# Four-wheeled unmanned cargo vehicle

**Who needs it and why**
- Units that supply forward positions and bring casualties back, without putting a driver at risk.
- They run and repair the vehicles themselves, with field mechanics and hand tools. Wearing parts must come off without cutting or welding.

**Load**
- 700 kg on a flat bed of at least 2.8 x 1.6 m, which takes two stretchers (2,290 x 585 mm) side by side
- Load floor no more than 1.15 m above the ground; loaded from both sides and the rear
- At least 200 litres of closed, dry stowage besides the bed

**Driving**
- 60 km/h; 350 km on tracks without refuelling
- Laden: climbs a 40% slope and crosses a 30% side slope
- Ground clearance at least 220 mm
- Gets home on a punctured tyre
- The remote driver sees the ground just ahead, the ground behind, and all round
- Radio antennas at least 2.5 m above the ground
- If the link or the power fails, it stops by itself and holds on a 40% slope

**Size and mass**
- At most 5.5 m long, and 2.2 m wide with the wheels straight
- At most 2.3 t empty

**Surroundings**
- -30 to +50 °C, mud, rain, stones

**Must fit**
- 12 V chargers and jump leads
- A 50 mm square drawbar at the rear
- Two recovery points in front for 25 mm shackle pins, each able to hold the laden vehicle's weight

**Making it**
- 150 a year
- The maker is a sheet-metal and tube fabricator. It will make no press dies or moulds for this product, and has no machine tool that takes a welded frame or body.

**Design reasoning**

**What the brief asks of the structure**

I aim at 2,020 kg empty and 2,720 kg laden, or 26.7 kN. Three cases set most sizes:
- **Climb:** 26.7 kN x sin 21.8° = 9.9 kN, plus about 2 kN of rolling drag on soft ground.
- **Rough ground:** three times the static load on frame and bed.
- **Hard braking:** about 19 kN on the front axle, so 15 kN at the ground with a grip of 0.8.

**Design decisions**

1. **Diesel, for the range.** At 3 t and 6% rolling drag, 350 km takes 1.77 kN x 350 km = 172 kWh. A battery at 0.16 kWh/kg would weigh 1.1 t, half of the mass allowed. Seventy litres of diesel give about the same work at 25% efficiency. The tank measures 1,080 x 480 x 145 mm inside (75 litres), so the fuel can expand.

2. **The bed lies above the wheels.** A low bed between the tyres would be at most 1,285 mm wide, and the brief wants 1,600. A tyre of 820 mm on a 100 mm bump reaches 920 mm, so the floor's top stands at 1,003. The space below holds four lockers, about 87 litres each. One of them takes the electronics.

3. **A ladder frame under a separate body.** A self-supporting body would need its axle mounts held true through a large weldment that can't be machined afterwards. Two 150 x 75 x 4 rails in S355 carry everything instead. With 23 kN spread over the wheelbase, each sees 23 x 3.085 / 8 / 2 = 4.4 kN m, or 68 MPa, and 204 at three times that. The body sits on eight rubber mounts and lifts off.

4. **Live axles, bought complete.** Independent suspension needs eight drive joints at the wheels and differentials; live axles need two. The price is clearance: the front links' eyes hang 265 mm above the ground.
   - Five straight links share one length, 750 mm between joints, so one spare fits five places.
   - Under braking the front upper link carries 15 x 300 / 180 = 25 kN. It sits on the right, so the lower right link takes (15 + 25 + 25) / 2 = 33 kN, or 73 MPa in its 40 x 4 tube.
   - The front springs give 47 N/mm and the rear ones 42. Fitted 110 mm shorter than free, they still press with over 200 N at the full 105 mm of droop. Much stiffer ones, set for the same load, would come loose there.
   - The anti-roll bars are 19 mm thick. A crossed axle twists them by about 0.54 rad over 828 mm: 79,300 x 0.54 x 9.5 / 828 = 490 MPa. A thicker bar would see more.

5. **Drive without a low range.** First gear 3.5 and axles of 4.1 turn 420 N m into 6,000 N m at the wheels. The rated 5,400 N m gives 13.2 kN at a radius of 0.41 m, against the 11.9 needed. All four wheels are driven, through a torque-biasing centre differential. Each tyre has a run-flat ring inside.

6. **Steering by a motor on an ordinary steering box.** The motor's 70 N m through 17:1 gives 890 N m at the drop arm after losses. Turning the wheels at a standstill takes an estimated 660. The output turns at 30°/s, so the 79° from lock to lock takes 2.6 s. Hydraulics would add a pump, and hoses to repair.

7. **Brakes that springs apply.** Motors and magnets hold the springs off. When power goes, one spring pushes the master cylinder and another pulls both parking cables. As long as the batteries still deliver, the steering stays live for 5 s while the vehicle stops. Three stop buttons, one on the right wing and two on the tail, do the same by hand.

8. **A body of flat facets.** Without dies, every panel must be flat or folded. The skins are 3 mm, the liners 2 mm. Side panels up to 462 mm deep carry the load lengthwise to three footed cross bearers of 60 x 40 x 3. The middle one gets about 40% of payload and bed, so 9.2 x 0.4 / 2 = 1.84 kN on each end, 482 mm outside its mount: 105 MPa, or 315 at three times that.

9. **Boards that fold down on three sides.** Two boards on each side and a tailboard turn on hinges below the floor. Sprung bolts at the top corners hold them, and hooks tie the tailboard to the sides. Each board is a 2 mm skin on 25 mm square tube.

10. **Eyes and antennas on the hood.** Two masts put the main antennas' lower ends at about 2.9 m. On the camera head the backup link's stub antenna would stand at 1.8 m, 0.7 too low, so a printed holder carries it on the left mast, just below the main antenna and also at about 2.9 m. Two fixed cameras look ahead, one pans 170° each way, one watches the ground from the grille, and one in the tail looks back. The hood opens to 55° on locking gas struts.

11. **Cooling for a slow climb.** Road speed can't be relied on, so three 400 W fans pull air through a 0.3 m² core. I estimate 100 kW of heat shed at +35 °C and 75 kW at +50 °C.

12. **Cables and hoses.** The looms leave the electronics locker through sealed entries, and run along bulkhead and bearers in clips. The antennas' leads rise inside the masts. Brake hoses hang in loops that pay out travel and lock.

**How it is made**

- Rails, crossmembers, bearers, links: sawn section, with any holes drilled before welding
- Most brackets, panels, tank, skids: laser-cut, folded where needed, welded in jigs
- Threads on frame and body: in small thick pads and rings, tapped before they are welded on
- Hinge pins, link eyes, mast balls: turned
- Exhaust pipes: bent tube
- Coil springs: wound from 14.5 mm spring steel wire
- Camera head, mast sleeves and the stub antenna's holder: printed in PA12, as there are no moulds
- Bought: engine and gearboxes, axles, wheels, dampers, anti-roll bars, steering box, actuators, latches, lamps, electronics except the safety board

**Order of assembly**

1. Weld and paint the frame.
2. Hang links and the exhaust's rear pipe, then axles, springs and dampers; fit steering and anti-roll bars.
3. Put in the front propeller shaft and lower in the engine with its gearboxes; add the rear shaft, the rest of the exhaust, tank, actuators, bumper and radiator.
4. Equip the body on its own: batteries, brake actuator, lamps, electronics rack. Lower it on and bolt it down.
5. Hang doors, short boards, long boards, tailboard and hood.
6. Fit wheels and skids; fill, bleed and align.

**Service:** links, rods and skids unbolt from below. A worn link joint needs a press, so it is changed together with its link: each unit's spares include a straight link, a wishbone and a Panhard rod with their joints pressed in. A hatch in the bed floor opens onto the fuel pump.

**Check against the brief**

| Target | Verdict |
|---|---|
| 700 kg | Not shown yet: at three times the load the middle bearer sees 315 MPa of S355's 355. Its estimated share and the welds' fatigue are to be worked out, then tested |
| Bed 2.8 x 1.6 m | Met: 3.17 x 1.80 m inside the boards; lashing rings along the sides stand up 18 mm. Two stretchers take 1.17 m of the 1.53 between the rings |
| Floor 1.15 m, three sides | Met: 1.00 m; about 1.04 at the rear when empty |
| 200 litres, dry | Volume met: about 250 in three lockers; seals and open drain holes to be tested |
| 60 km/h, 350 km | To be tested |
| 40% climb | Met by calculation in mild weather: 13.2 kN against 11.9. Not shown at +50 °C: if the engine loses over a tenth of its torque there, first gear must be lower; its derating is to be worked out |
| 30% side slope | To be tested; half the track over an estimated 1 m centre of gravity is 0.78 |
| Clearance 220 mm | 265 mm on round tyres; met if they flatten by no more than 45 mm laden, to be checked against their loaded radius |
| Punctured tyre | To be tested |
| Driver's view | Five cameras; their fields of view are to be tested |
| Antennas 2.5 m | Met: all stand at about 2.9 m or higher; the backup link's stub is to be tested beside the main antenna |
| Stops and holds by itself | To be tested on the slope |
| 5.5 x 2.2 m | Met: 5.00 x 1.92 m |
| 2.3 t empty | 2.02 t estimated; to be weighed |
| -30 to +50 °C | To be tested; the engine loses power in the heat |
| 12 V, 50 mm drawbar | Met: two 12 V batteries in parallel; a 60 mm square receiver takes the bar |
| Recovery points | 25 mm pins fit the 32 mm holes. 26.7 kN gives 50 MPa beside the hole and about 38 kN on the worst M16 bolt in a pull straight ahead, 53 in one straight up; to be tested |
| Hand tools | Partly missed: hinge pins and leaves are welded on. Before release they must be screwed on instead. Two things have to be worked out for that: room for the screws, as the lockers' floors and the doors' seals lie right behind the doors' hinges, and sizes that bear the load on the boards and the thrust of the hood's struts. The running gear is bolted, and worn link joints are changed with their links, from the spares; reach to the dampers' top bolts is to be tested |
| 150 a year, no dies or moulds | No dies or moulds: met, with flat, folded, turned and printed parts. 150 a year isn't shown: the hours of welding and printing are to be worked out |

The model doesn't have the screwed hinges yet.

**A trade-off that I accept, and three open points**

- Soft bars let the body lean: about 1.2° for each 0.1 g of side force when laden, until a bump stop bears.
- With the front axle fully crossed, its stop crushed and the wheels at full lock, a tyre can brush its spring and the wing's lip. Larger lock pegs or taller bump stops must prevent that before release.
- At +50 °C the engine must cut its power. If that costs the climb, first gear must be lower; if it costs the 60 km/h, the radiator must grow.
- The lower links are the lowest parts between the wheels and have no guard. Whether they survive a blow from a stone is to be worked out; if not, they need thicker tube.

design.py (build123d, millimetres) builds the pieces and their assembly, and ends with product, the parts list, where each made piece names the folder of its shop programs. Its other words: bodies: what moves as one, the first standing still; joins: how the copies of a body hold; joints: a tree, each at 0 in the pose drawn; stops: copies that meet at the end of a range; loops: pins that close a linkage; couples: gears, screws, belts and cables; rolls: how it runs on the floor; springs: their two ends; cables: drawn only; order: each copy with the way it comes from, and how far; show: about six seconds of the product at work; along: threaded on before the wire is fixed; bends: pressed aside as the other moves; carries: the load of its use; yearly: how many are made in a year; spec: the ratings, loads, sizes and flows of such a product; drives: what moves each axis; tools: tool points with their payload. Part 1 of 7:

FILE: design.py
"""Uncrewed 4x4 cargo carrier: a diesel pickup chassis without a cab, under a welded steel body.

x runs rearward from the front axle, y to the vehicle's right, z up from the ground.
"""
import math

from build123d import *


CUT = Mode.SUBTRACT
UP, DOWN, FORE, AFT, LEFT, RIGHT = (0, 0, 1), (0, 0, -1), (-1, 0, 0), (1, 0, 0), (0, -1, 0), (0, 1, 0)
SIDES = (-1, 1)  # left, right


# ---------------------------------------------------------------- Layout geometry
def sin(degrees):
    return math.sin(math.radians(degrees))


def cos(degrees):
    return math.cos(math.radians(degrees))


def tan(degrees):
    return math.tan(math.radians(degrees))


def through(a, b, c):
    """The plane through three points, as its normal and its distance from the origin."""
    normal = (b - a).cross(c - a).normalized()
    return normal, normal.dot(a)


def upright(a, b):
    return through(a, b, b + Vector(UP))


def station(x):
    return Vector(AFT), x


def buttock(y):
    return Vector(RIGHT), y


def level(z):
    return Vector(UP), z


def meet(*planes):
    """The corner that three planes share."""
    (a, p), (b, q), (c, r) = planes
    return (b.cross(c) * p + c.cross(a) * q + a.cross(b) * r) / a.dot(b.cross(c))


def across(point):
    return Vector(point.X, -point.Y, point.Z)


def both(*half):
    """A facet that is symmetric about the centre line, from its right half."""
    return [*half, *(across(p) for p in reversed(half))]


def sided(point, side):
    return Vector(point[0], side * point[1], point[2]) if isinstance(point, tuple) else Vector(point.X, side * point.Y, point.Z)


def knee(a, reach_a, b, reach_b, hand):
    """Where two links of a plane linkage, pivoted at a and b, meet."""
    span = math.dist(a, b)
    along = (reach_a**2 - reach_b**2 + span**2) / (2 * span)
    off = hand * math.sqrt(reach_a**2 - along**2)
    u, v = (b[0] - a[0]) / span, (b[1] - a[1]) / span
    return a[0] + along * u - off * v, a[1] + along * v + off * u


def facing(at, z, x=None):
    """A place with its z axis, and its x axis if that matters."""
    return Location(Plane(origin=at, z_dir=z, x_dir=x))


def aimed(a, b, y=RIGHT):
    """A place at a, with its x axis toward b and its y axis as near to y as may be."""
    x = (Vector(b) - Vector(a)).normalized()
    return facing(a, x.cross(Vector(y)), x)


def across_car(a, b):
    """A place at a for a rod that lies across the vehicle: x toward b, z upward."""
    return aimed(a, b, Vector(UP).cross(b - a))


def point(place, *local):
    return (place * Pos(*local)).position


def heading(place, way=UP):
    return point(place, *way) - place.position


def grid(xs, ys):
    return [(x, y) for x in xs for y in ys]


def around(centre, spots):
    return [(centre[0] + x, centre[1] + y) for x, y in spots]


def pair(half):
    return -half, half


def circle(count, diameter, start=0):
    return [(diameter / 2 * cos(start + 360 * k / count), diameter / 2 * sin(start + 360 * k / count)) for k in range(count)]


# ---------------------------------------------------------------- Features
def outline(points, radius=0):
    """A sketch of straight lines. A third number rounds that corner; radius rounds the others."""
    with BuildSketch(mode=Mode.PRIVATE) as sketch:
        with BuildLine():
            Polyline(*[p[:2] for p in points], close=True)
        make_face()
        for p in points:
            if r := p[2] if len(p) > 2 else radius:
                fillet(sketch.vertices().sort_by_distance((*p[:2], 0))[0], r)
    return sketch.face()


def box_outline(x, y, radius=0):
    return outline([(x[0], y[0]), (x[1], y[0]), (x[1], y[1]), (x[0], y[1])], radius)


def link_outline(a, radius_a, b, radius_b):
    """Two round ends and the tangents between them."""
    heading = math.degrees(math.atan2(b[1] - a[1], b[0] - a[0]))
    spread = math.degrees(math.acos((radius_a - radius_b) / math.dist(a, b)))
    on_a, on_b = ([(c[0] + r * cos(heading + t), c[1] + r * sin(heading + t)) for t in (spread, tip, -spread)] for c, r, tip in ((a, radius_a, 180), (b, radius_b, 0)))
    with BuildSketch(mode=Mode.PRIVATE) as sketch:
        with BuildLine():
            ThreePointArc(*on_a)
            ThreePointArc(*on_b)
            Line(on_a[0], on_b[0])
            Line(on_a[2], on_b[2])
        make_face()
    return sketch.face()


def prism(sketch, axis, span, mode=Mode.ADD):
    """Extrudes a sketch over a span of x (sketch in y, z), y (sketch in x, z) or z (sketch in x, y)."""
    plane, way = {"x": (Plane.YZ, AFT), "y": (Plane.XZ, RIGHT), "z": (Plane.XY, UP)}[axis]
    extrude(Pos(Vector(way) * span[0]) * (plane * sketch), span[1] - span[0], dir=way, mode=mode)


def block(x, y, z, radius=0, axis="z", mode=Mode.ADD):
    """A box between limits, with the edges along one axis rounded."""
    first, second, span = {"x": (y, z, x), "y": (x, z, y), "z": (x, y, z)}[axis]
    prism(box_outline(first, second, radius), axis, span, mode)


def rod(a, b, diameter, mode=Mode.ADD):
    """A cylinder from a to b."""
    run = Vector(b) - Vector(a)
    with Locations(facing(a, run)):
        Cylinder(diameter / 2, run.length, align=(Align.CENTER, Align.CENTER, Align.MIN), mode=mode)


def rods(spots, axis, span, diameter, mode=Mode.ADD):
    """A pattern of cylinders along an axis; spots are given as for prism."""
    places = [{"x": Pos(sum(span) / 2, u, v) * Rot(Y=90), "y": Pos(u, sum(span) / 2, v) * Rot(X=90), "z": Pos(u, v, sum(span) / 2)}[axis] for u, v in spots]
    with Locations(*places):
        Cylinder(diameter / 2, abs(span[1] - span[0]), mode=mode)


def holes(spots, axis, span, diameter):
    rods(spots, axis, span, diameter, CUT)


def ball(at, diameter, mode=Mode.ADD):
    with Locations(Pos(at)):
        Sphere(diameter / 2, mode=mode)


def turned(profile, axis=UP, at=(0, 0, 0), mode=Mode.ADD):
    """Revolves a profile of (radius, length) points about an axis."""
    revolve(facing(at, axis) * (Plane.XZ * outline(profile)), Axis(at, axis), mode=mode)


def hexagon(flats, span, axis="z", mode=Mode.ADD):
    prism(outline(circle(6, flats / cos(30))), axis, span, mode)


def box_section(width, height, wall, length):
    """Cold-formed hollow section along x, about its middle."""
    block(pair(length / 2), pair(width / 2), pair(height / 2), 2 * wall, "x")
    block(pair(length / 2), pair(width / 2 - wall), pair(height / 2 - wall), wall, "x", CUT)


def mirrored(piece):
    with BuildPart() as part:
        add(piece)
        mirror(about=Plane.XZ, mode=Mode.REPLACE)
    return part.part


# ---------------------------------------------------------------- Sheet metal
ROOT_GAP = 0.05  # each plate stands back by this from a welded seam
EDGE_BREAK = 0.3


def bend_radius(thickness):
    return thickness if thickness <= 4 else 1.5 * thickness


def edges_of(corners):
    return list(zip(corners, corners[1:] + corners[:1]))


def normal_of(corners):
    return sum((a.cross(b) for a, b in edges_of(corners)), Vector()).normalized()


def turn_to(corners, a, b, other):
    """By how many degrees the surface turns toward the metal side where it goes on into another facet at edge a-b; None if it doesn't."""
    along, normal = (b - a).normalized(), normal_of(corners)
    for c, d in edges_of(other):
        low, high = sorted(((c - a).dot(along), (d - a).dot(along)))
        if (c - a).cross(along).length + (d - a).cross(along).length < 0.01 and min(high, (b - a).length) - max(low, 0) > 1:
            onward = normal_of(other).cross(d - c)
            return math.degrees(math.atan2(onward.dot(normal), onward.dot(along.cross(normal))))


def set_back(corners, distances):
    """Moves each edge of a facet inward by its distance: the new ends of each edge."""
    normal, lines = normal_of(corners), []
    for (a, b), distance in zip(edges_of(corners), distances):
        inward = normal.cross(b - a).normalized()
        lines.append([a + inward * distance, b + inward * distance, inward])
    for first, second in edges_of(lines):
        if first[2].cross(second[2]).length > 0.05:
            first[1] = second[0] = meet((normal, normal.dot(first[1])), (first[2], first[2].dot(first[1])), (second[2], second[2].dot(second[0])))
    return [line[:2] for line in lines]


def folded(thickness, metal_side, facets, origin=(0, 0, 0), seams=(), shut_lines=(), shut_gap=0, relief=0):
    """A plate folded through flat facets, each bent from the first one before it that shares an edge.

    The metal lies on metal_side of the first facet. Edges stand back from the facets in seams for the weld, and by half of shut_gap from those in shut_lines.
    Each bend ends short of its corners by relief.
    """
    radius, faces, parents = bend_radius(thickness), [], []
    for facet in facets:
        corners = [Vector(p) for p in facet]
        shared = [(k, a, b) for k, face in enumerate(faces) for a, b in edges_of(face) if a in corners and b in corners]
        backward = (shared[0][1:] in edges_of(corners)) if shared else normal_of(corners).dot(Vector(metal_side)) < 0
        faces.append(corners[::-1] if backward else corners)
        parents.append(shared[0] if shared else None)
    trimmed = []
    for k, corners in enumerate(faces):
        folds = [(b, a) if child == k else (a, b) for child, (parent, a, b) in enumerate(parents[1:], 1) if k in (child, parent)]
        others = [f for f in (*faces, *seams) if not (len(f) == len(corners) and all(p in corners for p in f))]
        distances = []
        for a, b in edges_of(corners):
            turns = [t for f in others if (t := turn_to(corners, a, b, f)) is not None]
            if (a, b) in folds:
                distances.append((radius + thickness * (turns[0] > 0)) * tan(abs(turns[0]) / 2))
            elif any(turn_to(corners, a, b, f) is not None for f in shut_lines):
                distances.append(shut_gap / 2)
            else:
                distances.append(ROOT_GAP + thickness * tan(max(*turns, 0) / 2) if turns else 0)
        trimmed.append([[p - Vector(origin) for p in line] for line in set_back(corners, distances)])
        rim = [p for (a, b), (c, _) in edges_of(trimmed[k]) for p in ([a] if (b - c).length < 0.001 else [a, b])]
        if k:
            parent, a, b = parents[k]
            along, normal, turn = (b - a).normalized(), normal_of(faces[parent]), turn_to(faces[parent], a, b, corners)
            start, end = trimmed[parent][edges_of(faces[parent]).index((a, b))]
            far_end, far_start = trimmed[k][edges_of(corners).index((b, a))]
            start, end = start + along * (max((far_start - start).dot(along), 0) + relief), end + along * (min((far_end - end).dot(along), 0) - relief)
            section = Face(Wire.make_polygon([start, end, end + normal * thickness, start + normal * thickness]))
            revolve(section, Axis(start + normal * (radius + thickness), -along) if turn > 0 else Axis(start - normal * radius, along), abs(turn))
        extrude(Face(Wire.make_polygon(rim)), thickness, dir=normal_of(corners))


def bent(thickness, profile, width):
    """A strip folded along an (x, z) profile, over a span of y. The metal lies to the left of the profile's run: above one that runs toward +x."""
    (x0, z0), (x1, z1) = profile[:2]
    folded(thickness, (z0 - z1, 0, x1 - x0), [[(a[0], width[0], a[1]), (b[0], width[0], b[1]), (b[0], width[1], b[1]), (a[0], width[1], a[1])] for a, b in zip(profile, profile[1:])])


def cut_edges(panel, least):
    """The square edges of a panel's outline and openings that are longer than least, each with the normals of its two faces. Screw holes are left out."""
    faces = {}
    for face in panel.faces():
        for wire in (face.outer_wire(), *(opening for opening in face.inner_wires() if opening.length > 60)):
            for edge in wire.edges():
                faces.setdefault(edge, []).append(face.normal_at(edge @ 0.5))
    return {edge: ways for edge, ways in faces.items() if edge.length > least and len(ways) == 2 and abs(ways[0].dot(ways[1])) < 0.5}


def brushed(panel, least=8):
    """A panel or a tube, too large to tumble, whose cut edges are broken on both faces."""
    with BuildPart() as part:
        add(panel)
        chamfer(list(cut_edges(part.part, least)), EDGE_BREAK)
    return part.part


def brushed_facets(panel):
    """The same for a panel of slanting facets, whose straight edges are broken up to the notches at the ends of its bends."""
    with BuildPart() as part:
        add(panel)
        for edge, (a, b) in cut_edges(panel, 20).items():
            if edge.geom_type == GeomType.LINE:
                section = Wire.make_polygon([edge @ 0 + way * EDGE_BREAK for way in (b - a * 2, a - b * 2, a + b)])
                extrude(Face(section), edge.length, dir=edge % 0, mode=CUT)
    return part.part


def window(corners, origin=(0, 0, 0), depth=10):
    """Cuts a facet's outline out of the plate that it lies in."""
    extrude(Face(Wire.make_polygon([p - Vector(origin) for p in corners])), depth, both=True, mode=CUT)


# ---------------------------------------------------------------- Main sizes
WHEELBASE, TRACK = 3085, 1570
TYRE_D, TYRE_WIDTH = 820, 285
AXLE_Z = TYRE_D / 2
STEER = 12
SKIN, LINER, BUMPER_T = 3, 2, 4  # sheet thicknesses
BODY_Y = 925  # half the width over the side panels
SIDE_Y = BODY_Y - SKIN
SILL_Z, FLOOR_Z, ARCH_Z = 538, 1000, 936
BED_X, TAIL_X, TAIL_Z = 787, 4060, 636
SHUT_GAP = 6  # round the hood
M12_HOLE, M16_HOLE, VENT_D = 13.5, 16.5, 6  # VENT_D: vents the closed tubes for welding

# ---------------------------------------------------------------- Lines of the front body (inner face of the skin, right half)
NOSE_X, GRILLE_Y, CHIN_Z, CREASE_Z = -772, 395, 708, 1010
BROW_LEAN, SHOULDER_SLOPE, HOOD_PITCH = 36, 33, 8
HOOD_X, COWL_X, WING_SEAM_X = 812, 865, 729  # rear edges of the hood, the cowl and the wing

CHIN = Vector(NOSE_X, GRILLE_Y, CHIN_Z)
CREASE = Vector(NOSE_X, GRILLE_Y, CREASE_Z)
SEAM_NOSE, STEP_NOSE, CROWN_NOSE = (CREASE + Vector(tan(BROW_LEAN), 0, 1) * rise for rise in (93, 137, 169))
WING_CORNER = Vector(-533, 833, 1052)
WING_CREASE = Vector(-277, SIDE_Y, 1087)
SHOULDER_END = Vector(BED_X, SIDE_Y, 1208)

LAMP_PLANE = upright(CREASE, WING_CORNER)
WING_PLANE = upright(WING_CORNER, WING_CREASE)
CORNER_PLANE = through(CREASE, WING_CORNER, CROWN_NOSE)
SHOULDER_PLANE = through(WING_CREASE, SHOULDER_END, SHOULDER_END + Vector(0, -1, tan(SHOULDER_SLOPE)))
TOP_PLANE = through(CROWN_NOSE, across(CROWN_NOSE), CROWN_NOSE + Vector(1, 0, tan(HOOD_PITCH)))

SEAM_CORNER = meet(CORNER_PLANE, SHOULDER_PLANE, level(1127))
SEAM_END = meet(SHOULDER_PLANE, station(760), buttock(812))
STEP_CORNER = meet(CORNER_PLANE, SHOULDER_PLANE, level(1167))
STEP_END = meet(SHOULDER_PLANE, station(205), buttock(762))
RIDGE_END = meet(TOP_PLANE, station(0), buttock(478))
RIDGE_FOOT = meet(through(CROWN_NOSE, STEP_NOSE, RIDGE_END), through(STEP_NOSE, STEP_CORNER, STEP_END), station(-140))
RAMP_TOP = meet(through(RIDGE_FOOT, RIDGE_END, STEP_END), TOP_PLANE, SHOULDER_PLANE)
HOOD_END = meet(TOP_PLANE, SHOULDER_PLANE, station(HOOD_X))
COWL_END = meet(TOP_PLANE, SHOULDER_PLANE, station(COWL_X))

CHEEK_IN = meet(LAMP_PLANE, buttock(470), level(822))
CHEEK_OUT = meet(LAMP_PLANE, WING_PLANE, level(898))
CHEEK_TIP = meet(WING_PLANE, station(-598), level(836))
CHEEK_LOW = meet(WING_PLANE, through(CHIN, CHEEK_IN, CHEEK_TIP), level(778))
CHEEK_FOOT = meet(WING_PLANE, station(-570), level(738))
ARCH_NOSE = meet(WING_PLANE, station(-403), level(775))
ARCH_FRONT, ARCH_REAR, ARCH_FOOT = Vector(WING_CREASE.X, SIDE_Y, ARCH_Z), Vector(205, SIDE_Y, ARCH_Z), Vector(516, SIDE_Y, SILL_Z)


def sunk(rim, plane, depth, floor):
    """A pocket: its floor, depth behind the plane of its rim, and the walls between them."""
    inward = plane[0] * (-depth if plane[0].Y > 0 else depth)
    back = [p + inward for p in floor]
    return [back, *([a, b, d, c] for (a, b), (c, d) in zip(edges_of(back), edges_of(rim)))]


def drawn_in(rim, distances):
    return [line[0] for line in set_back(rim, distances)]


LAMP_DEPTH, VENT_DEPTH = 28, 43
LAMP_RIM = [meet(LAMP_PLANE, buttock(y), level(z)) for y, z in ((500, 995), (790, 1018), (785, 912), (680, 886), (465, 916))]
LAMP_POCKET = sunk(LAMP_RIM, LAMP_PLANE, LAMP_DEPTH, drawn_in(LAMP_RIM, (6, 12, 24, 24, 12)))
VENT_RIM = [Vector(x, SIDE_Y, z) for x, z in ((497, 1158), (690, 1180), (690, 993), (497, 993))]
VENT_POCKET = sunk(VENT_RIM, buttock(SIDE_Y), VENT_DEPTH, drawn_in(VENT_RIM, (25, 30, 35, 10)))

GRILLE = [both(CHIN, CREASE), both(CREASE, SEAM_NOSE)]
LAMP_PANEL = [[CHIN, CHEEK_IN, CHEEK_OUT, WING_CORNER, CREASE], [CREASE, WING_CORNER, SEAM_CORNER, SEAM_NOSE]]
CHEEK = [[CHIN, CHEEK_LOW, CHEEK_TIP, CHEEK_IN], [CHEEK_IN, CHEEK_TIP, CHEEK_OUT], [CHIN, CHEEK_FOOT, CHEEK_LOW]]
WING = [[WING_CREASE, ARCH_FRONT, ARCH_REAR, ARCH_FOOT, Vector(WING_SEAM_X, SIDE_Y, SILL_Z), Vector(WING_SEAM_X, SIDE_Y, FLOOR_Z), Vector(BED_X, SIDE_Y, FLOOR_Z), SHOULDER_END],
        [WING_CORNER, CHEEK_OUT, CHEEK_TIP, CHEEK_LOW, CHEEK_FOOT, ARCH_NOSE, ARCH_FRONT, WING_CREASE]]
SHOULDER = [[WING_CREASE, SHOULDER_END, COWL_END, HOOD_END, SEAM_END, SEAM_CORNER], [WING_CORNER, WING_CREASE, SEAM_CORNER]]
COWL = [both(HOOD_END, COWL_END)]
BULKHEAD_CORNER = [COWL_END, SHOULDER_END, Vector(BED_X, SIDE_Y, FLOOR_Z + SKIN), Vector(COWL_X, COWL_END.Y, FLOOR_Z + SKIN)]
BULKHEAD = [both(COWL_END, BULKHEAD_CORNER[3]), BULKHEAD_CORNER, [across(p) for p in BULKHEAD_CORNER]]
RIDGE = [CROWN_NOSE, STEP_NOSE, RIDGE_FOOT, RIDGE_END]
HOOD_TOP = [both(CROWN_NOSE, RIDGE_END, RAMP_TOP, HOOD_END), both(SEAM_NOSE, STEP_NOSE, CROWN_NOSE), RIDGE, [across(p) for p in RIDGE]]
HOOD_STEP = [[STEP_NOSE, STEP_CORNER, STEP_END, RIDGE_FOOT], [SEAM_NOSE, SEAM_CORNER, STEP_CORNER, STEP_NOSE], [RIDGE_FOOT, STEP_END, RAMP_TOP, RIDGE_END]]
HOOD_SIDE = [[SEAM_CORNER, SEAM_END, HOOD_END, RAMP_TOP, STEP_END, STEP_CORNER]]


def whole(*pieces):
    return [facet for facets in pieces for half in facets for facet in (half, [across(p) for p in half])]


FIXED_FACETS = whole(GRILLE, LAMP_PANEL, CHEEK, WING, SHOULDER, COWL, BULKHEAD)
HOOD_FACETS = whole(HOOD_TOP, HOOD_STEP, HOOD_SIDE)


def body_plate(metal_side, facets, origin):
    folded(SKIN, metal_side, facets, origin, FIXED_FACETS, HOOD_FACETS, SHUT_GAP)


def hood_plate(metal_side, facets, origin):
    folded(SKIN, metal_side, facets, origin, HOOD_FACETS, FIXED_FACETS, SHUT_GAP)


# ---------------------------------------------------------------- Nose and wings
NOSE = Vector(NOSE_X, 0, CREASE_Z)
BROW = facing(NOSE, (-cos(BROW_LEAN), 0, sin(BROW_LEAN)), (sin(BROW_LEAN), 0, cos(BROW_LEAN)))  # x runs up the brow
SLOT_WIDTH, SLOT_PITCH, SLOT_Z, SLOT_R = 88, 160, 770, 10
SLOT_RISES = (62, 32, -14, 32, 62)  # how far each slot runs up the brow
LOUVRE_PITCH, LOUVRE_WIDTH, LOUVRE_TILT, LOUVRE_LENGTH = 25, 28, 35, 760
LOUVRES = [Pos(NOSE_X, 0, SLOT_Z + 12 + k * LOUVRE_PITCH) * Rot(Y=-LOUVRE_TILT) * Pos(Z=-LINER) for k in range(9)]
SHELF_W, SHELF_DEPTH, SHELF_CAMERA, NOSE_CAMERA_Z = 110, 56, 32, 954  # a camera looks out at the top of the middle slot, between short louvres
SHORT_LOUVRE = (LOUVRE_LENGTH - SHELF_W) / 2 - 2
SHORT_LOUVRES = [Pos(Y=y) * at for at in LOUVRES[7:] for y in pair((LOUVRE_LENGTH - SHORT_LOUVRE) / 2)]
LOUVRES[7:] = [BROW * Pos(s, 0, 0) * Rot(Y=90 - LOUVRE_TILT) * Pos(Z=-LINER) for s in (12, 12 + LOUVRE_PITCH)]
DRAW_LATCH_Y, DRAW_LATCH_X, DRAW_SCREWS = 380, 74, grid((-14, 10), [0])
DRAW_LATCHES = [BROW * Pos(DRAW_LATCH_X, s * DRAW_LATCH_Y, SKIN) for s in SIDES]


def make_grille():
    with BuildPart() as part:
        body_plate(FORE, GRILLE, NOSE)
        for k, rise in enumerate(SLOT_RISES):
            y0, y1 = (y + (k - 2) * SLOT_PITCH for y in pair(SLOT_WIDTH / 2))
            top = (rise, SLOT_R) if rise < 0 else (SKIN, 0)
            prism(outline([(y0, SLOT_Z - CREASE_Z), (y1, SLOT_Z - CREASE_Z), (y1, *top), (y0, *top)], SLOT_R), "x", pair(2 * SKIN), CUT)
            if rise > 0:
                extrude(Pos(-NOSE) * BROW * outline([(0, y0, 0), (rise, y0), (rise, y1), (0, y1, 0)], SLOT_R), 2 * SKIN, both=True, mode=CUT)
        for at in DRAW_LATCHES:
            for x, y in DRAW_SCREWS:
                rod(point(at, x, y, 1) - NOSE, point(at, x, y, -2 * SKIN) - NOSE, 5.5, CUT)
    return part.part


def louvre_blade(length):
    with BuildPart() as part:
        block((0, LOUVRE_WIDTH), pair(length / 2), (0, LINER))
    return part.part


def make_louvre():
    return louvre_blade(LOUVRE_LENGTH)


def make_short_louvre():
    return louvre_blade(SHORT_LOUVRE)


def make_camera_shelf():
    with BuildPart() as part:
        prism(outline([(0, -SHELF_W / 2, 0), (SHELF_DEPTH, -25), (SHELF_DEPTH, 25), (0, SHELF_W / 2, 0)], 6), "z", (-SKIN, 0))
        holes(around((SHELF_CAMERA, 0), CAMERA_SCREWS), "z", (-SKIN, 0), 4.5)
    return part.part


def make_right_lamp_panel():
    with BuildPart() as part:
        body_plate(FORE, LAMP_PANEL, CREASE)
        window(LAMP_RIM, CREASE)
    return part.part


def make_left_lamp_panel():
    return mirrored(make_right_lamp_panel())


LAMP_OUT = LAMP_PLANE[0] * math.copysign(1, LAMP_PLANE[0].Y)
LAMP_AT = meet(LAMP_PLANE, buttock(650), level(973)) - LAMP_OUT * LAMP_DEPTH
LAMP_LENGTH, LAMP_SCREWS, LEAD_HOLE, LAMP_GLAND = 230, grid(pair(90), [0]), 14, 8
HEADLAMPS = [facing(sided(LAMP_AT, s), sided(LAMP_OUT, s), sided(LAMP_RIM[1] - LAMP_RIM[0], s)) for s in SIDES]


def make_right_lamp_pocket():
    with BuildPart() as part:
        folded(LINER, AFT, LAMP_POCKET, LAMP_AT, relief=LINER)
        for x, diameter in [(x, 5.5) for x, _ in LAMP_SCREWS] + [(0, LEAD_HOLE)]:
            rod(point(HEADLAMPS[1], x, 0, 1) - LAMP_AT, point(HEADLAMPS[1], x, 0, -SKIN) - LAMP_AT, diameter, CUT)
    return part.part


def make_left_lamp_pocket():
    return mirrored(make_right_lamp_pocket())


def make_right_cheek():
    with BuildPart() as part:
        body_plate(FORE, CHEEK, CHIN)
    return part.part


def make_left_cheek():
    return mirrored(make_right_cheek())


def make_right_wing():
    with BuildPart() as part:
        body_plate(RIGHT, WING, WING_CREASE)
        window(VENT_RIM, WING_CREASE)
    return part.part


def make_left_wing():
    return mirrored(make_right_wing())


STOP_BUTTON_HOLE = 22.5  # IEC 60947-5-1 panel hole
WING_STOP = Vector(585, SIDE_Y - VENT_DEPTH, 1090)  # the pocket guards it


def wing_pocket():
    folded(LINER, LEFT, VENT_POCKET, VENT_RIM[0])


def make_right_wing_pocket():
    with BuildPart() as part:
        wing_pocket()
        rod(WING_STOP - VENT_RIM[0], WING_STOP - VENT_RIM[0] + Vector(LEFT) * LINER, STOP_BUTTON_HOLE, CUT)
    return part.part


def make_left_wing_pocket():
    with BuildPart() as part:
        wing_pocket()
    return mirrored(part.part)


def make_right_shoulder():
    with BuildPart() as part:
        body_plate(UP, SHOULDER, WING_CREASE)
    return part.part


def make_left_shoulder():
    return mirrored(make_right_shoulder())


HOOD_HINGE_LINE = Vector(HOOD_X, 0, HOOD_END.Z)
BULKHEAD_FOOT = Vector(COWL_X, 0, FLOOR_Z + SKIN)
HEADER_AT, HEADER_SCREWS = Vector(COWL_X, -330, 1270), grid(pair(70), [0])  # the coolant's header tank


def make_cowl():
    with BuildPart() as part:
        body_plate(UP, COWL, HOOD_HINGE_LINE)
    return part.part


def make_bulkhead():
    with BuildPart() as part:
        body_plate(AFT, BULKHEAD, BULKHEAD_FOOT)
        holes(around((HEADER_AT.Y, HEADER_AT.Z - BULKHEAD_FOOT.Z), HEADER_SCREWS), "x", pair(2 * SKIN), 6.6)
    return part.part


# ---------------------------------------------------------------- Hood, with its sensor pods
ROOF = Pos(HOOD_HINGE_LINE) * Rot(Y=-HOOD_PITCH) * Pos(Z=SKIN)  # the hood's outer face; x is 0 at its rear edge
POD_Y, POD_LENGTH, POD_END, POD_HEIGHT = 478, 420, -8, 122
POD_BASE, POD_TOP, POD_RAKE = 162, 112, 105  # half widths, and how far the roof stands back from the mouth
PODS = [ROOF * Pos(POD_END, s * POD_Y) for s in SIDES]
MAST_X, MAST_SCREWS, MAST_LEAD_HOLE = -160, circle(4, 92, 45), 40  # on the pod's roof
POD_CAMERA_X, CAMERA_SCREWS = -280, grid([0], pair(16))
POST_X, POST_SCREWS, POST_HOLE = -112, circle(4, 80, 45), 30
BRIDGE_HEIGHT, BRIDGE_X = 96, (-345, -170)


def make_hood_top():
    with BuildPart() as part:
        hood_plate(UP, HOOD_TOP, HOOD_HINGE_LINE)
        openings = [(POST_X, 0, POST_HOLE), *((POST_X + x, y, 6.6) for x, y in POST_SCREWS)]
        for s in SIDES:
            openings += [(POD_END + MAST_X, s * POD_Y, MAST_LEAD_HOLE), *((POD_END + POD_CAMERA_X + x, s * POD_Y + y, 4.5) for x, y in CAMERA_SCREWS)]
        for x, y, diameter in openings:
            rod(point(ROOF, x, y, 1) - HOOD_HINGE_LINE, point(ROOF, x, y, -2 * SKIN) - HOOD_HINGE_LINE, diameter, CUT)
    return part.part


def make_right_hood_step():
    with BuildPart() as part:
        hood_plate(UP, HOOD_STEP, STEP_CORNER)
    return part.part


def make_left_hood_step():
    return mirrored(make_right_hood_step())


def make_right_hood_side():
    with BuildPart() as part:
        hood_plate(UP, HOOD_SIDE, STEP_CORNER)
    return part.part


def make_left_hood_side():
    return mirrored(make_right_hood_side())


def make_pod():
    top_front, top_rear = Vector(POD_RAKE - POD_LENGTH, POD_TOP, POD_HEIGHT), Vector(-LINER - 6, POD_TOP, POD_HEIGHT)
    foot_front, foot_rear = Vector(-POD_LENGTH, POD_BASE, 0), Vector(-LINER, POD_BASE, 0)
    wall = [top_front, top_rear, foot_rear, foot_front]
    with BuildPart() as part:
        folded(LINER, UP, [both(top_front, top_rear), both(top_rear, foot_rear), wall, [across(p) for p in wall]])
        span = (POD_HEIGHT - 1, POD_HEIGHT + SKIN)
        holes([(MAST_X, 0)], "z", span, MAST_LEAD_HOLE)
        holes([(MAST_X + x, y) for x, y in MAST_SCREWS], "z", span, 12)
    return part.part


def make_bridge():
    lean = math.atan2(POD_BASE - POD_TOP, POD_HEIGHT)
    half = POD_Y - POD_BASE + BRIDGE_HEIGHT * math.tan(lean) - LINER / math.cos(lean)
    with BuildPart() as part:
        block(BRIDGE_X, pair(half), (0, SKIN))
    return part.part


# ---------------------------------------------------------------- Bumper
BUMPER_X, BUMPER_Y, BUMPER_TOP, BUMPER_KNEE, BUMPER_FOOT, BUMPER_GAP = -826, 402, 680, 590, 515, 8
BUMPER = Vector(BUMPER_X, 0, BUMPER_TOP)
LEDGE_NOSE = Vector(NOSE_X - 6, GRILLE_Y, CHIN_Z - BUMPER_GAP)
BUMPER_NOSE, BUMPER_KNEE_AT = Vector(BUMPER_X, BUMPER_Y, BUMPER_TOP), Vector(BUMPER_X, BUMPER_Y, BUMPER_KNEE)
BUMPER_CORNER = meet(WING_PLANE, station(-592), level(712))
BUMPER_FACE = upright(BUMPER_NOSE, BUMPER_CORNER)
LEDGE_CORNER = meet(WING_PLANE, through(LEDGE_NOSE, BUMPER_NOSE, BUMPER_CORNER), station(-555))
BUMPER_CHIN = meet(BUMPER_FACE, station(-782), level(BUMPER_FOOT))
BUMPER_HEEL, BUMPER_TOE = (meet(WING_PLANE, station(x), level(580)) for x in (BUMPER_CORNER.X, -537))
BUMPER_TIP = meet(WING_PLANE, station(-412), level(ARCH_NOSE.Z - BUMPER_GAP))
BUMPER_MIDDLE = [both(BUMPER_NOSE, BUMPER_KNEE_AT), both(LEDGE_NOSE, BUMPER_NOSE), both(BUMPER_KNEE_AT, BUMPER_CHIN)]
BUMPER_END = [[BUMPER_NOSE, BUMPER_CORNER, BUMPER_HEEL, BUMPER_CHIN, BUMPER_KNEE_AT], [LEDGE_NOSE, LEDGE_CORNER, BUMPER_CORNER, BUMPER_NOSE], [BUMPER_CORNER, LEDGE_CORNER, BUMPER_TIP, BUMPER_TOE, BUMPER_HEEL]]
BUMPER_FACETS = whole(BUMPER_MIDDLE, BUMPER_END)

RAIL_Y, RAIL_WIDTH, RAIL_HEIGHT, RAIL_WALL, RAIL_Z = 345, 75, 150, 4, 695
RAIL_IN, RAIL_OUT = RAIL_Y - RAIL_WIDTH / 2, RAIL_Y + RAIL_WIDTH / 2
RAIL_LOW, RAIL_TOP = RAIL_Z - RAIL_HEIGHT / 2, RAIL_Z + RAIL_HEIGHT / 2
TOW_EYE, TOW_R, TOW_HOLE, TOW_T, SHIM_T = (-872, 523), 38, 32, 12, 2
TOW_Y = RAIL_OUT + SHIM_T  # the eyes' inner faces
TOW_BOLTS = [(-705, 730), (-615, 730), (-548, 730)]
TOW_SEAM = (BUMPER_KNEE + 10, BUMPER_TOP - 8)  # each eye's shank backs the bumper's face and is welded to it


def make_bumper_middle():
    slope = (BUMPER_CHIN - BUMPER_KNEE_AT) - Vector(0, BUMPER_CHIN.Y - BUMPER_Y, 0)
    top = (BUMPER_KNEE - TOW_EYE[1] - TOW_R - 5) / (BUMPER_KNEE - BUMPER_FOOT)
    with BuildPart() as part:
        folded(BUMPER_T, FORE, BUMPER_MIDDLE, BUMPER, BUMPER_FACETS)
        for s in SIDES:  # notches for the tow eyes
            near, far = (Vector(BUMPER_X, s * y, BUMPER_KNEE) for y in (TOW_Y - 0.1, TOW_Y + TOW_T + 0.1))
            window([near + slope * top, far + slope * top, far + slope * 1.1, near + slope * 1.1], BUMPER)
    return part.part


def make_right_bumper_end():
    with BuildPart() as part:
        folded(BUMPER_T, FORE, BUMPER_END, BUMPER_NOSE, BUMPER_FACETS)
    return part.part


def make_left_bumper_end():
    return mirrored(make_right_bumper_end())


def make_tow_eye():
    backing = [(BUMPER_X, z, 0) for z in TOW_SEAM]
    shank = [(-800, 561), *backing, (-742, 690), (-734, 760), (-515, 760), (-515, 690), (-640, 620), (-745, TOW_EYE[1] - TOW_R)]
    with BuildPart() as part:
        prism(outline([(0, -TOW_R, 0), (0, TOW_R, 0), *((p[0] - TOW_EYE[0], p[1] - TOW_EYE[1], *p[2:]) for p in shank)], 8), "y", (0, TOW_T))
        rods([(0, 0)], "y", (0, TOW_T), 2 * TOW_R)
        holes([(0, 0)], "y", (0, TOW_T), TOW_HOLE)
        holes([(x - TOW_EYE[0], z - TOW_EYE[1]) for x, z in TOW_BOLTS], "y", (0, TOW_T), M16_HOLE)
    return part.part


def make_tow_eye_shim():
    """Drops in over the loose bolts once the bumper is on the rails."""
    xs = [x - TOW_BOLTS[0][0] for x, _ in TOW_BOLTS]
    with BuildPart() as part:
        block((xs[0] - 24, xs[-1] + 24), pair(SHIM_T / 2), pair(28), 4, "y")
        for x in xs:
            block((x - 9, x + 9), pair(SHIM_T), (-40, 9), 8.9, "y", CUT)
    return part.part


# ---------------------------------------------------------------- Bed and lockers
REAR_ARCH_TOP, REAR_ARCH_FOOT = 367, 560  # half lengths
SILL_IN, SILL_LOW = 800, 400
DOOR_XS, DOOR_WIDTH, DOOR_Z, DOOR_LAP = (1150, 1908), 698, (616, 938), 15
FLAP_X, FLAP_WIDTH, FLAP_Z, FLAP_T = 2560, 190, (826, 938), 5
PROUD = 5.25  # doors and boards stand off the side by this, on their hinges


def side_panel(openings):
    corners = [(WING_SEAM_X, SILL_Z), (WHEELBASE - REAR_ARCH_FOOT, SILL_Z), (WHEELBASE - REAR_ARCH_TOP, ARCH_Z), (WHEELBASE, ARCH_Z), (WHEELBASE, FLOOR_Z), (WING_SEAM_X, FLOOR_Z)]
    with BuildPart() as part:
        prism(outline([(x - WING_SEAM_X, z - FLOOR_Z) for x, z in corners]), "y", pair(SKIN / 2))
        for x, width, (low, high) in openings:
            block([x - WING_SEAM_X + d for d in pair(width / 2 - DOOR_LAP)], pair(SKIN), (low + DOOR_LAP - FLOOR_Z, high - DOOR_LAP - FLOOR_Z), 12, "y", CUT)
    return part.part


def make_right_side_panel():
    return side_panel([(x, DOOR_WIDTH, DOOR_Z) for x in DOOR_XS])


def make_left_side_panel():
    return side_panel([(x, DOOR_WIDTH, DOOR_Z) for x in DOOR_XS] + [(FLAP_X, FLAP_WIDTH, FLAP_Z)])


def make_rear_quarter():
    end = TAIL_X - SKIN - WHEELBASE
    corners = [(0, ARCH_Z), (REAR_ARCH_TOP, ARCH_Z), (REAR_ARCH_FOOT, SILL_Z), (end, TAIL_Z), (end, FLOOR_Z), (0, FLOOR_Z)]
    with BuildPart() as part:
        prism(outline([(x, z - FLOOR_Z) for x, z in corners]), "y", pair(SKIN / 2))
    return part.part


SILL_WIDTH = math.hypot(SIDE_Y - SILL_IN, SILL_Z - SILL_LOW)
SILL_SLOPE = math.degrees(math.atan2(SILL_Z - SILL_LOW, SIDE_Y - SILL_IN))
SILL_LENGTH, SILL_TAPER = WHEELBASE - REAR_ARCH_FOOT - ARCH_FOOT.X, 60
SILLS = [Pos(ARCH_FOOT.X + SILL_LENGTH / 2, s * SIDE_Y, SILL_Z) * Rot(Z=90 - 90 * s) * Rot(X=SILL_SLOPE) for s in SIDES]


def make_sill():
    half = SILL_LENGTH / 2
    with BuildPart() as part:
        prism(outline([(-half, 0), (SILL_TAPER - half, -SILL_WIDTH), (half - SILL_TAPER, -SILL_WIDTH), (half, 0)]), "z", (-SKIN, 0))
    return part.part


TAIL_LAMP_Y, TAIL_LAMP_Z, TAIL_STOP_Y = 740, 700, 520  # lamps, stop buttons and camera stay clear below the lowered tailboard
TAIL_CAMERA, TAIL_BUFFERS, BUFFER_H, BUFFER_HOLE = (180, 705), grid(pair(300), [871]), 30, 10
SHELVES = [Pos(NOSE_X, 0, NOSE_CAMERA_Z), Pos(TAIL_X - SKIN, *TAIL_CAMERA) * Rot(Z=180)]
TAIL_LAMPS = [facing((TAIL_X, s * TAIL_LAMP_Y, TAIL_LAMP_Z), AFT, RIGHT) for s in SIDES]


def make_tail_panel():
    with BuildPart() as part:
        block((-SKIN, 0), pair(BODY_Y), (TAIL_Z - FLOOR_Z, 0))
        z = TAIL_LAMP_Z - FLOOR_Z
        holes([(s * TAIL_LAMP_Y + y, z) for s in SIDES for y, _ in LAMP_SCREWS], "x", (-SKIN, 0), 5.5)
        holes(grid(pair(TAIL_LAMP_Y), [z]), "x", (-SKIN, 0), LEAD_HOLE)
        holes(grid(pair(TAIL_STOP_Y), [z]), "x", (-SKIN, 0), STOP_BUTTON_HOLE)
        holes(around((0, -FLOOR_Z), TAIL_BUFFERS), "x", (-SKIN, 0), BUFFER_HOLE)
        block((-SKIN, 0), [TAIL_CAMERA[0] + d for d in pair(30)], [TAIL_CAMERA[1] - FLOOR_Z + d for d in (0, CAMERA_HEIGHT)], 8, "x", CUT)
    return part.part


FLOOR_PITCH = (TAIL_X - BED_X) / 3
BEARER_W, BEARER_H, BEARER_WALL = 40, 60, 3
BEARER_Z, BEARER_LOW = FLOOR_Z - BEARER_H / 2, FLOOR_Z - BEARER_H
BEARER_XS = (BED_X + 45, 1180, 1529, BED_X + FLOOR_PITCH, 2260, 2620, 3540, 3800, TAIL_X - SKIN - BEARER_W / 2)
SHORT_BEARER_XS, NOSE_BEARER_X = (BED_X + 2 * FLOOR_PITCH, 3310), -470
WELL_Y, WELL_LOW = 550, 790  # inner wall of the rear wheel wells
WELL_BEARER_ENDS, WELL_BEARER_Y = (BEARER_XS[5] + BEARER_W / 2, BEARER_XS[6] - BEARER_W / 2), WELL_Y - LINER - BEARER_W / 2


HATCH_X, HATCH, HATCH_GAP, HATCH_FRAME_T, HATCH_BORE, HATCH_SCREWS = 2020, 216, 2, 8, 170, grid(pair(85), pair(85))  # over the tank's pump
HATCH_PLACE = Pos(HATCH_X, 0, FLOOR_Z)


def make_floor_plate():
    with BuildPart() as part:
        block((ROOT_GAP, FLOOR_PITCH - ROOT_GAP), pair(BODY_Y), (0, SKIN))
    return part.part


def make_middle_floor_plate():
    opening = pair(HATCH / 2 + HATCH_GAP)
    with BuildPart() as part:
        add(make_floor_plate())
        block([HATCH_X - BED_X - FLOOR_PITCH + d for d in opening], opening, (0, SKIN), 10 + HATCH_GAP, mode=CUT)
    return part.part


def make_hatch_frame():
    with BuildPart() as part:
        block(pair(HATCH / 2 + 12), pair(HATCH / 2 + 20), (-HATCH_FRAME_T, 0), 10)
        holes([(0, 0)], "z", (-HATCH_FRAME_T, 0), HATCH_BORE)
        holes(HATCH_SCREWS, "z", (-HATCH_FRAME_T, 0), 6)
    return part.part


def make_floor_hatch():
    with BuildPart() as part:
        block(pair(HATCH / 2), pair(HATCH / 2), (0, SKIN), 10)
        holes(HATCH_SCREWS, "z", (0, SKIN), 6.6)
    return part.part


def bearer(length):
    with BuildPart() as part:
        box_section(BEARER_W, BEARER_H, BEARER_WALL, length)
    return part.part


def make_bearer():
    return bearer(2 * SIDE_Y)


def make_short_bearer():
    return bearer(2 * WELL_BEARER_Y - BEARER_W)


def make_well_bearer():
    """Runs along a wheel well, and hands the short bearers' load to the long ones."""
    return bearer(WELL_BEARER_ENDS[1] - WELL_BEARER_ENDS[0])


NOSE_BEARER_Y = meet(WING_PLANE, station(NOSE_BEARER_X), level(0)).Y
WING_ANGLE = math.degrees(math.atan2(WING_CREASE.Y - WING_CORNER.Y, WING_CREASE.X - WING_CORNER.X))


def make_nose_bearer():
    with BuildPart() as part:
        box_section(BEARER_W, BEARER_H, BEARER_WALL, 2 * SIDE_Y)
        for s in SIDES:  # mitred to the wings
            split(bisect_by=Plane((s * NOSE_BEARER_Y, 0, 0), z_dir=(-s, -tan(WING_ANGLE), 0)))
    return part.part


def make_rear_wheel_well():
    rake = (REAR_ARCH_FOOT - REAR_ARCH_TOP) / (ARCH_Z - SILL_Z)

    def corner(end, y, z):
        return Vector(end * (REAR_ARCH_FOOT - rake * (z - SILL_Z)), y - WELL_Y, z - FLOOR_Z)

    top = FLOOR_Z - LINER
    wall = [corner(-1, WELL_Y, top), corner(1, WELL_Y, top), corner(1, WELL_Y, WELL_LOW), corner(-1, WELL_Y, WELL_LOW)]
    ends = [[corner(e, WELL_Y, top), corner(e, SIDE_Y, top), corner(e, SIDE_Y, SILL_Z), corner(e, WELL_Y + 60, SILL_Z), corner(e, WELL_Y, WELL_LOW)] for e in SIDES]
    with BuildPart() as part:
        folded(LINER, LEFT, [wall, *ends])
    return part.part


DECK_Z, DECK_IN, DECK_LOW = FLOOR_Z, 315, 800  # the shelves over the front wheels, clear of a tyre on its bump stop
DECK_TOP = DECK_Z + SKIN
APRON_AHEAD, APRON_RAKE = 28, (ARCH_FRONT.X - ARCH_NOSE.X) / (ARCH_Z - ARCH_NOSE.Z)  # APRON_AHEAD: of the arch's edge
DECK_X = ARCH_FRONT.X - APRON_AHEAD + APRON_RAKE * (DECK_Z - ARCH_Z)
DECK, DECK_END = Vector(0, DECK_IN, DECK_Z), BEARER_XS[0] - BEARER_W / 2
BATTERY_XS, BATTERY_Y, BATTERY = (60, 350), 520, (278, 175, 190)  # EN 50342 case L3
BATTERY_BOLT_Y = BATTERY[1] / 2 + 24
ISOLATOR_AT, MAIN_FUSE_AT, ISOLATOR_SCREWS = (145, 760), (330, 770), grid(pair(25), [0])
CRADLE_AT, CRADLE_BOLTS = (380, -560), grid(pair(45), pair(45))
AIR_BOX_AT, AIR_BOX_SCREWS = (-155, -622), grid(pair(50), [0])
INTAKE_D = 68  # a hose of 60 bore, over the spigots of filter and compressor
LOOM_YS, PORT_D = (530, 516, 502, 490), 80  # the looms run along behind the equipment locker
DECK_PORTS = list(zip((540, 630, 720), LOOM_YS))
TURBINE_NOTCH = [(680, DECK_LOW), (650, 960), (340, 960), (310, DECK_LOW)]  # keeps the left wall away from the turbine

def deck(side, bolts, notch=()):
    def corner(x, y, z):
        return Vector(x, side * (y - DECK_IN), z - DECK_Z)

    front = meet(WING_PLANE, station(ARCH_NOSE.X - APRON_AHEAD), level(ARCH_NOSE.Z))
    top = [corner(DECK_X, DECK_IN, DECK_Z), corner(BED_X, DECK_IN, DECK_Z), corner(BED_X, SIDE_Y, DECK_Z), corner(DECK_X, SIDE_Y, DECK_Z)]
    edge = [(BED_X, DECK_Z - 12), (DECK_END, DECK_Z - 12), (DECK_END, BEARER_LOW), (DECK_END - 60, DECK_LOW), *notch, (DECK_X, DECK_LOW)]
    wall = [top[0], top[1], *(corner(x, DECK_IN, z) for x, z in edge)]
    apron = [top[0], top[3], corner(ARCH_FRONT.X, SIDE_Y - 1, ARCH_Z + APRON_AHEAD / APRON_RAKE), corner(front.X, front.Y - 1, front.Z), corner(front.X, RAIL_OUT + 40, front.Z)]
    with BuildPart() as part:
        folded(SKIN, UP, [top, apron, wall])
        block((VENT_RIM[0].X - SKIN, VENT_RIM[1].X + SKIN), sorted(side * (y - DECK_IN) for y in (SIDE_Y - 16, BODY_Y)), (0, SKIN), mode=CUT)  # for the wing's pocket
        for spots, diameter in bolts:
            holes([(x, y - side * DECK_IN) for x, y in spots], "z", (0, SKIN), diameter)
    return part.part


BATTERY_BOLTS = grid(BATTERY_XS, (BATTERY_Y - BATTERY_BOLT_Y, BATTERY_Y + BATTERY_BOLT_Y))


def make_right_deck():
    return deck(1, [(BATTERY_BOLTS, 9), (around(ISOLATOR_AT, ISOLATOR_SCREWS) + around(MAIN_FUSE_AT, ISOLATOR_SCREWS), 6.6), (DECK_PORTS, PORT_D)])


def make_left_deck():
    return deck(-1, [(around(CRADLE_AT, CRADLE_BOLTS), 9), (around(AIR_BOX_AT, AIR_BOX_SCREWS), 6.6)], TURBINE_NOTCH)


SPLASH_IN, SPLASH_BACK = RAIL_OUT + 30, 80  # SPLASH_BACK: behind the arch's edge
SPLASH_LENGTH = (ARCH_REAR - ARCH_FOOT).length * (DECK_Z - SILL_Z - LINER - ROOT_GAP) / (ARCH_Z - SILL_Z)
SPLASH_PLATES = [Pos(SPLASH_BACK, 0, LINER) * aimed(sided(ARCH_FOOT, s), sided(ARCH_REAR, s)) * Pos(Y=-s * (SIDE_Y - SPLASH_IN) / 2) for s in SIDES]


def make_splash_plate():  # behind each front wheel
    with BuildPart() as part:
        block((0, SPLASH_LENGTH), pair((SIDE_Y - SPLASH_IN) / 2), (0, LINER))
    return part.part


LOCKER_DEPTH, LOCKER_WIDTH, LOCKER_Z = 370, 700, (600, BEARER_LOW - LINER)  # inside
LOCKER_HEIGHT = LOCKER_Z[1] - LOCKER_Z[0]
LOCKERS = [Pos(x, s * SIDE_Y, LOCKER_Z[0]) * Rot(Z=90 - 90 * s) for s in SIDES for x in DOOR_XS]  # y points out of the door
RACK_Y, RACK_FEET = -190, grid(pair(300), (-120, 50))
LOOM_PORTS = grid((-240, -100, 100, 240), [250])
DRAIN_AT, DRAIN_HOLE, DRAIN_D, DRAIN_LENGTH = (-200, -200), 10, 14, 260


def make_locker_shell():
    half = LOCKER_WIDTH / 2
    with BuildPart() as part:
        bent(LINER, [(-half, 0), (-half, LOCKER_HEIGHT), (half, LOCKER_HEIGHT), (half, 0)], (-LOCKER_DEPTH, 0))
        prism(outline([(-LOCKER_DEPTH, 0), (3 - LOCKER_DEPTH, 0), (-LOCKER_DEPTH, 3)]), "x", pair(LOCKER_WIDTH), CUT)  # clears the tray's bend
    return part.part


def locker_tray(equipped):
    half, back = LOCKER_WIDTH / 2 + 2 * LINER, -LOCKER_DEPTH
    with BuildPart() as part:
        folded(LINER, DOWN, [[(-half, 0, 0), (half, 0, 0), (half, back, 0), (-half, back, 0)], [(-half, back, 0), (half, back, 0), (half, back, LOCKER_HEIGHT), (-half, back, LOCKER_HEIGHT)]])
        holes([DRAIN_AT], "z", (-LINER, 0), DRAIN_HOLE)
        if equipped:
            holes(around((0, RACK_Y), RACK_FEET), "z", (-LINER, 0), 6.6)
            holes(LOOM_PORTS, "y", (back - LINER, back), PORT_D)
    return part.part


def make_locker_tray():
    return locker_tray(False)


def make_equipment_tray():
    return locker_tray(True)


def make_drain_tube():
    with BuildPart() as part:
        turned([(DRAIN_D / 2 - LINER, 0), (DRAIN_D / 2, 0), (DRAIN_D / 2, DRAIN_LENGTH), (DRAIN_D / 2 - LINER, DRAIN_LENGTH)])
    return part.part


# ---------------------------------------------------------------- Hinges, doors and drop sides
BARREL_D, BARREL_LENGTH, PIN_D, KNUCKLE = 25, 35, 8, 36
LEAF_LENGTH, CURL_PLAY = 55, 0.5
CLIP_AT, CLIP_D, CLIP_WIDTH, PIN_TIP, BARREL_CHAMFER = KNUCKLE + 1, 6, 0.8, 4, 3  # groove for a DIN 6799 clip
HOOD_BARREL_D, HOOD_PIN_D, HOOD_CLIP_D, HOOD_CLIP_WIDTH = 30, 13, 10, 1.25  # the hood's pins bear the struts' thrust


def weld_on_pin(barrel_d, pin_d, clip_d, clip_width):
    r, barrel, tip = pin_d / 2, barrel_d / 2, CLIP_AT + PIN_TIP
    with BuildPart() as part:
        turned([(0, -BARREL_LENGTH), (barrel - BARREL_CHAMFER, -BARREL_LENGTH), (barrel, BARREL_CHAMFER - BARREL_LENGTH), (barrel, -1), (barrel - 1, 0), (r, 0), (r, tip - 1), (r - 1, tip), (0, tip)])
        turned([(clip_d / 2, CLIP_AT), (r, CLIP_AT), (r, CLIP_AT + clip_width), (clip_d / 2, CLIP_AT + clip_width)], mode=CUT)
    return part.part


def make_hinge_pin():
    return weld_on_pin(BARREL_D, PIN_D, CLIP_D, CLIP_WIDTH)


def make_hood_hinge_pin():
    return weld_on_pin(HOOD_BARREL_D, HOOD_PIN_D, HOOD_CLIP_D, HOOD_CLIP_WIDTH)


def curled_leaf(pin_d):
    """The curl's axis is z; the leaf runs along x and lies on the door with its -y face."""
    inner = (pin_d + CURL_PLAY) / 2
    outer = inner + SKIN
    with BuildPart() as part:
        prism(outline([(0, -KNUCKLE / 2, 0), (LEAF_LENGTH, -KNUCKLE / 2), (LEAF_LENGTH, KNUCKLE / 2), (0, KNUCKLE / 2, 0)], 5), "y", (-outer, -inner))
        revolve(Plane.YZ * box_outline((-outer, -inner), pair(KNUCKLE / 2)), Axis((0, 0, 0), DOWN), 270)
    return part.part


def make_hinge_leaf():
    return curled_leaf(PIN_D)


def make_hood_hinge_leaf():
    return curled_leaf(HOOD_PIN_D)


def hinges(axis_points, up, out, way=AFT):
    """For each point of a hinge line: the places of the pin, the leaf and the clip. The leaf runs along up, the door faces out, the pins point one way."""
    along, way = Vector(up).cross(Vector(out)), Vector(way)
    return [(facing(Vector(at) - way * (KNUCKLE + 1) / 2, way), facing(at, along, up), facing(Vector(at) + way * (CLIP_AT + 0.05 - (KNUCKLE + 1) / 2), way, -Vector(out))) for at in axis_points]


HINGE_Y, HINGE_GAP = BODY_Y + BARREL_D / 2, 22  # HINGE_GAP: from the pin's axis to the door's edge
DOOR_HINGE_SPAN, DOOR_LATCH_Z, FLAP_LATCH_X, FLAP_HINGE_X = 268, 853, 20, -50
LATCH_CUTOUT, LATCH_SCREWS = (44, 84), grid([0], pair(55))
CAM_LOCK_D, FLAP_LATCH_HOLE = 22, 22.5
DOOR_FACE = BODY_Y + PROUD
DOOR_HEIGHT, FLAP_HEIGHT = DOOR_Z[1] - DOOR_Z[0], FLAP_Z[1] - FLAP_Z[0]
DOORS = [Pos(x, s * DOOR_FACE, DOOR_Z[0]) * Rot(Z=90 - 90 * s) for s in SIDES for x in DOOR_XS]  # y points out
FLAP = Pos(FLAP_X, -DOOR_FACE, FLAP_Z[0]) * Rot(Z=180)
DOOR_HINGES = [hinges([(x + d, s * HINGE_Y, DOOR_Z[0] - HINGE_GAP) for d in pair(DOOR_HINGE_SPAN)], UP, (0, s, 0)) for s in SIDES for x in DOOR_XS]
FLAP_HINGES = hinges([(FLAP_X + FLAP_HINGE_X, -HINGE_Y, FLAP_Z[0] - HINGE_GAP)], UP, LEFT)


def make_locker_door():
    z = DOOR_LATCH_Z - DOOR_Z[0]
    with BuildPart() as part:
        block(pair(DOOR_WIDTH / 2), (-LINER, 0), (0, DOOR_HEIGHT), 6, "y")
        block(pair(LATCH_CUTOUT[0] / 2), (-LINER, 0), [z + d for d in pair(LATCH_CUTOUT[1] / 2)], 10, "y", CUT)
        holes(around((0, z), LATCH_SCREWS), "y", (-LINER, 0), 4.5)
    return part.part


DOOR_LINER_HALF, DOOR_LINER_IN, DOOR_LINER_DEPTH, LATCH_NOTCH, SEAL_T = 285, 30, 20, (90, 160), 5


def make_door_liner():  # boxes the door, so that its corners press the seal too
    half = [(DOOR_LINER_HALF, DOOR_LINER_IN), (DOOR_LINER_HALF, DOOR_HEIGHT - DOOR_LINER_IN), (LATCH_NOTCH[0], DOOR_HEIGHT - DOOR_LINER_IN), LATCH_NOTCH]
    floor = [Vector(x, -DOOR_LINER_DEPTH, z) for x, z in half + [(-x, z) for x, z in half[::-1]]]
    rise = Vector(0, DOOR_LINER_DEPTH - LINER, 0)
    with BuildPart() as part:
        folded(LINER, LEFT, [floor, *([a, b, b + rise, a + rise] for a, b in (edges_of(floor)[k] for k in (7, 1, 5, 0, 6)))])
    return part.part


def make_door_seal():  # the shut door squeezes it by 35 per cent, with 100 N in all; its hollow isn't drawn
    span = (-LINER - SEAL_T, -LINER)
    with BuildPart() as part:
        block(pair(DOOR_WIDTH / 2 - 2), span, (2, DOOR_HEIGHT - 2), 6, "y")
        block(pair(DOOR_WIDTH / 2 - DOOR_LAP), span, (DOOR_LAP, DOOR_HEIGHT - DOOR_LAP), 12, "y", CUT)
    return part.part


def make_fuel_flap():
    with BuildPart() as part:
        block(pair(FLAP_WIDTH / 2), (-FLAP_T, 0), (0, FLAP_HEIGHT), 6, "y")
        holes([(-FLAP_LATCH_X, FLAP_HEIGHT / 2)], "y", (-FLAP_T, 0), FLAP_LATCH_HOLE)
    return part.part


BOARD_GAP = 4  # under each board, for paint, grit and the floor's waviness
BOARD_Z, BOARD_TUBE, BOARD_WALL = (FLOOR_Z + SKIN + BOARD_GAP, 1205), 25, 1.5
BOARD_HEIGHT = BOARD_Z[1] - BOARD_Z[0]
BOARD_SPLIT, BOARD_END = 2541, TAIL_X + PROUD
LONG_BOARD, SHORT_BOARD = (BED_X + 10, BOARD_SPLIT - 3), (BOARD_SPLIT + 3, BOARD_END)
LONG, SHORT, TAIL = LONG_BOARD[1] - LONG_BOARD[0], SHORT_BOARD[1] - SHORT_BOARD[0], 2 * (DOOR_FACE - LINER - BOARD_TUBE - 4)
BOARD_HINGE_Z, BOARD_HINGE_IN, BOARD_LATCH_Z = 988, 140, 1168
BOLT_SCREWS = (-70, -150)  # the latch's screws, from the board's end
# each board: its place (x along it, y out of the bed) and its length; left and right long, left and right short, tail
BOARDS = [(Pos(sum(span) / 2, s * DOOR_FACE, BOARD_Z[0]) * Rot(Z=90 - 90 * s), span[1] - span[0]) for span in (LONG_BOARD, SHORT_BOARD) for s in SIDES]
BOARDS += [(Pos(BOARD_END, 0, BOARD_Z[0]) * Rot(Z=-90), TAIL)]
BOARD_PIN_WAYS = (AFT, AFT, FORE, FORE, RIGHT)  # the load's thrust on the tailboard presses the short boards against their pins' barrels
BOARD_HINGES = [hinges([point(at, x, HINGE_Y - DOOR_FACE, BOARD_HINGE_Z - BOARD_Z[0]) for x in pair(length / 2 - BOARD_HINGE_IN)], UP, point(at, 0, 1, 0) - at.position, way)
                for (at, length), way in zip(BOARDS, BOARD_PIN_WAYS)]
BOARD_SKINS = [Pos(at.position - Vector(0, s * LINER * (s < 0), 0)) for (at, _), s in zip(BOARDS, SIDES * 2)] + [BOARDS[4][0]]
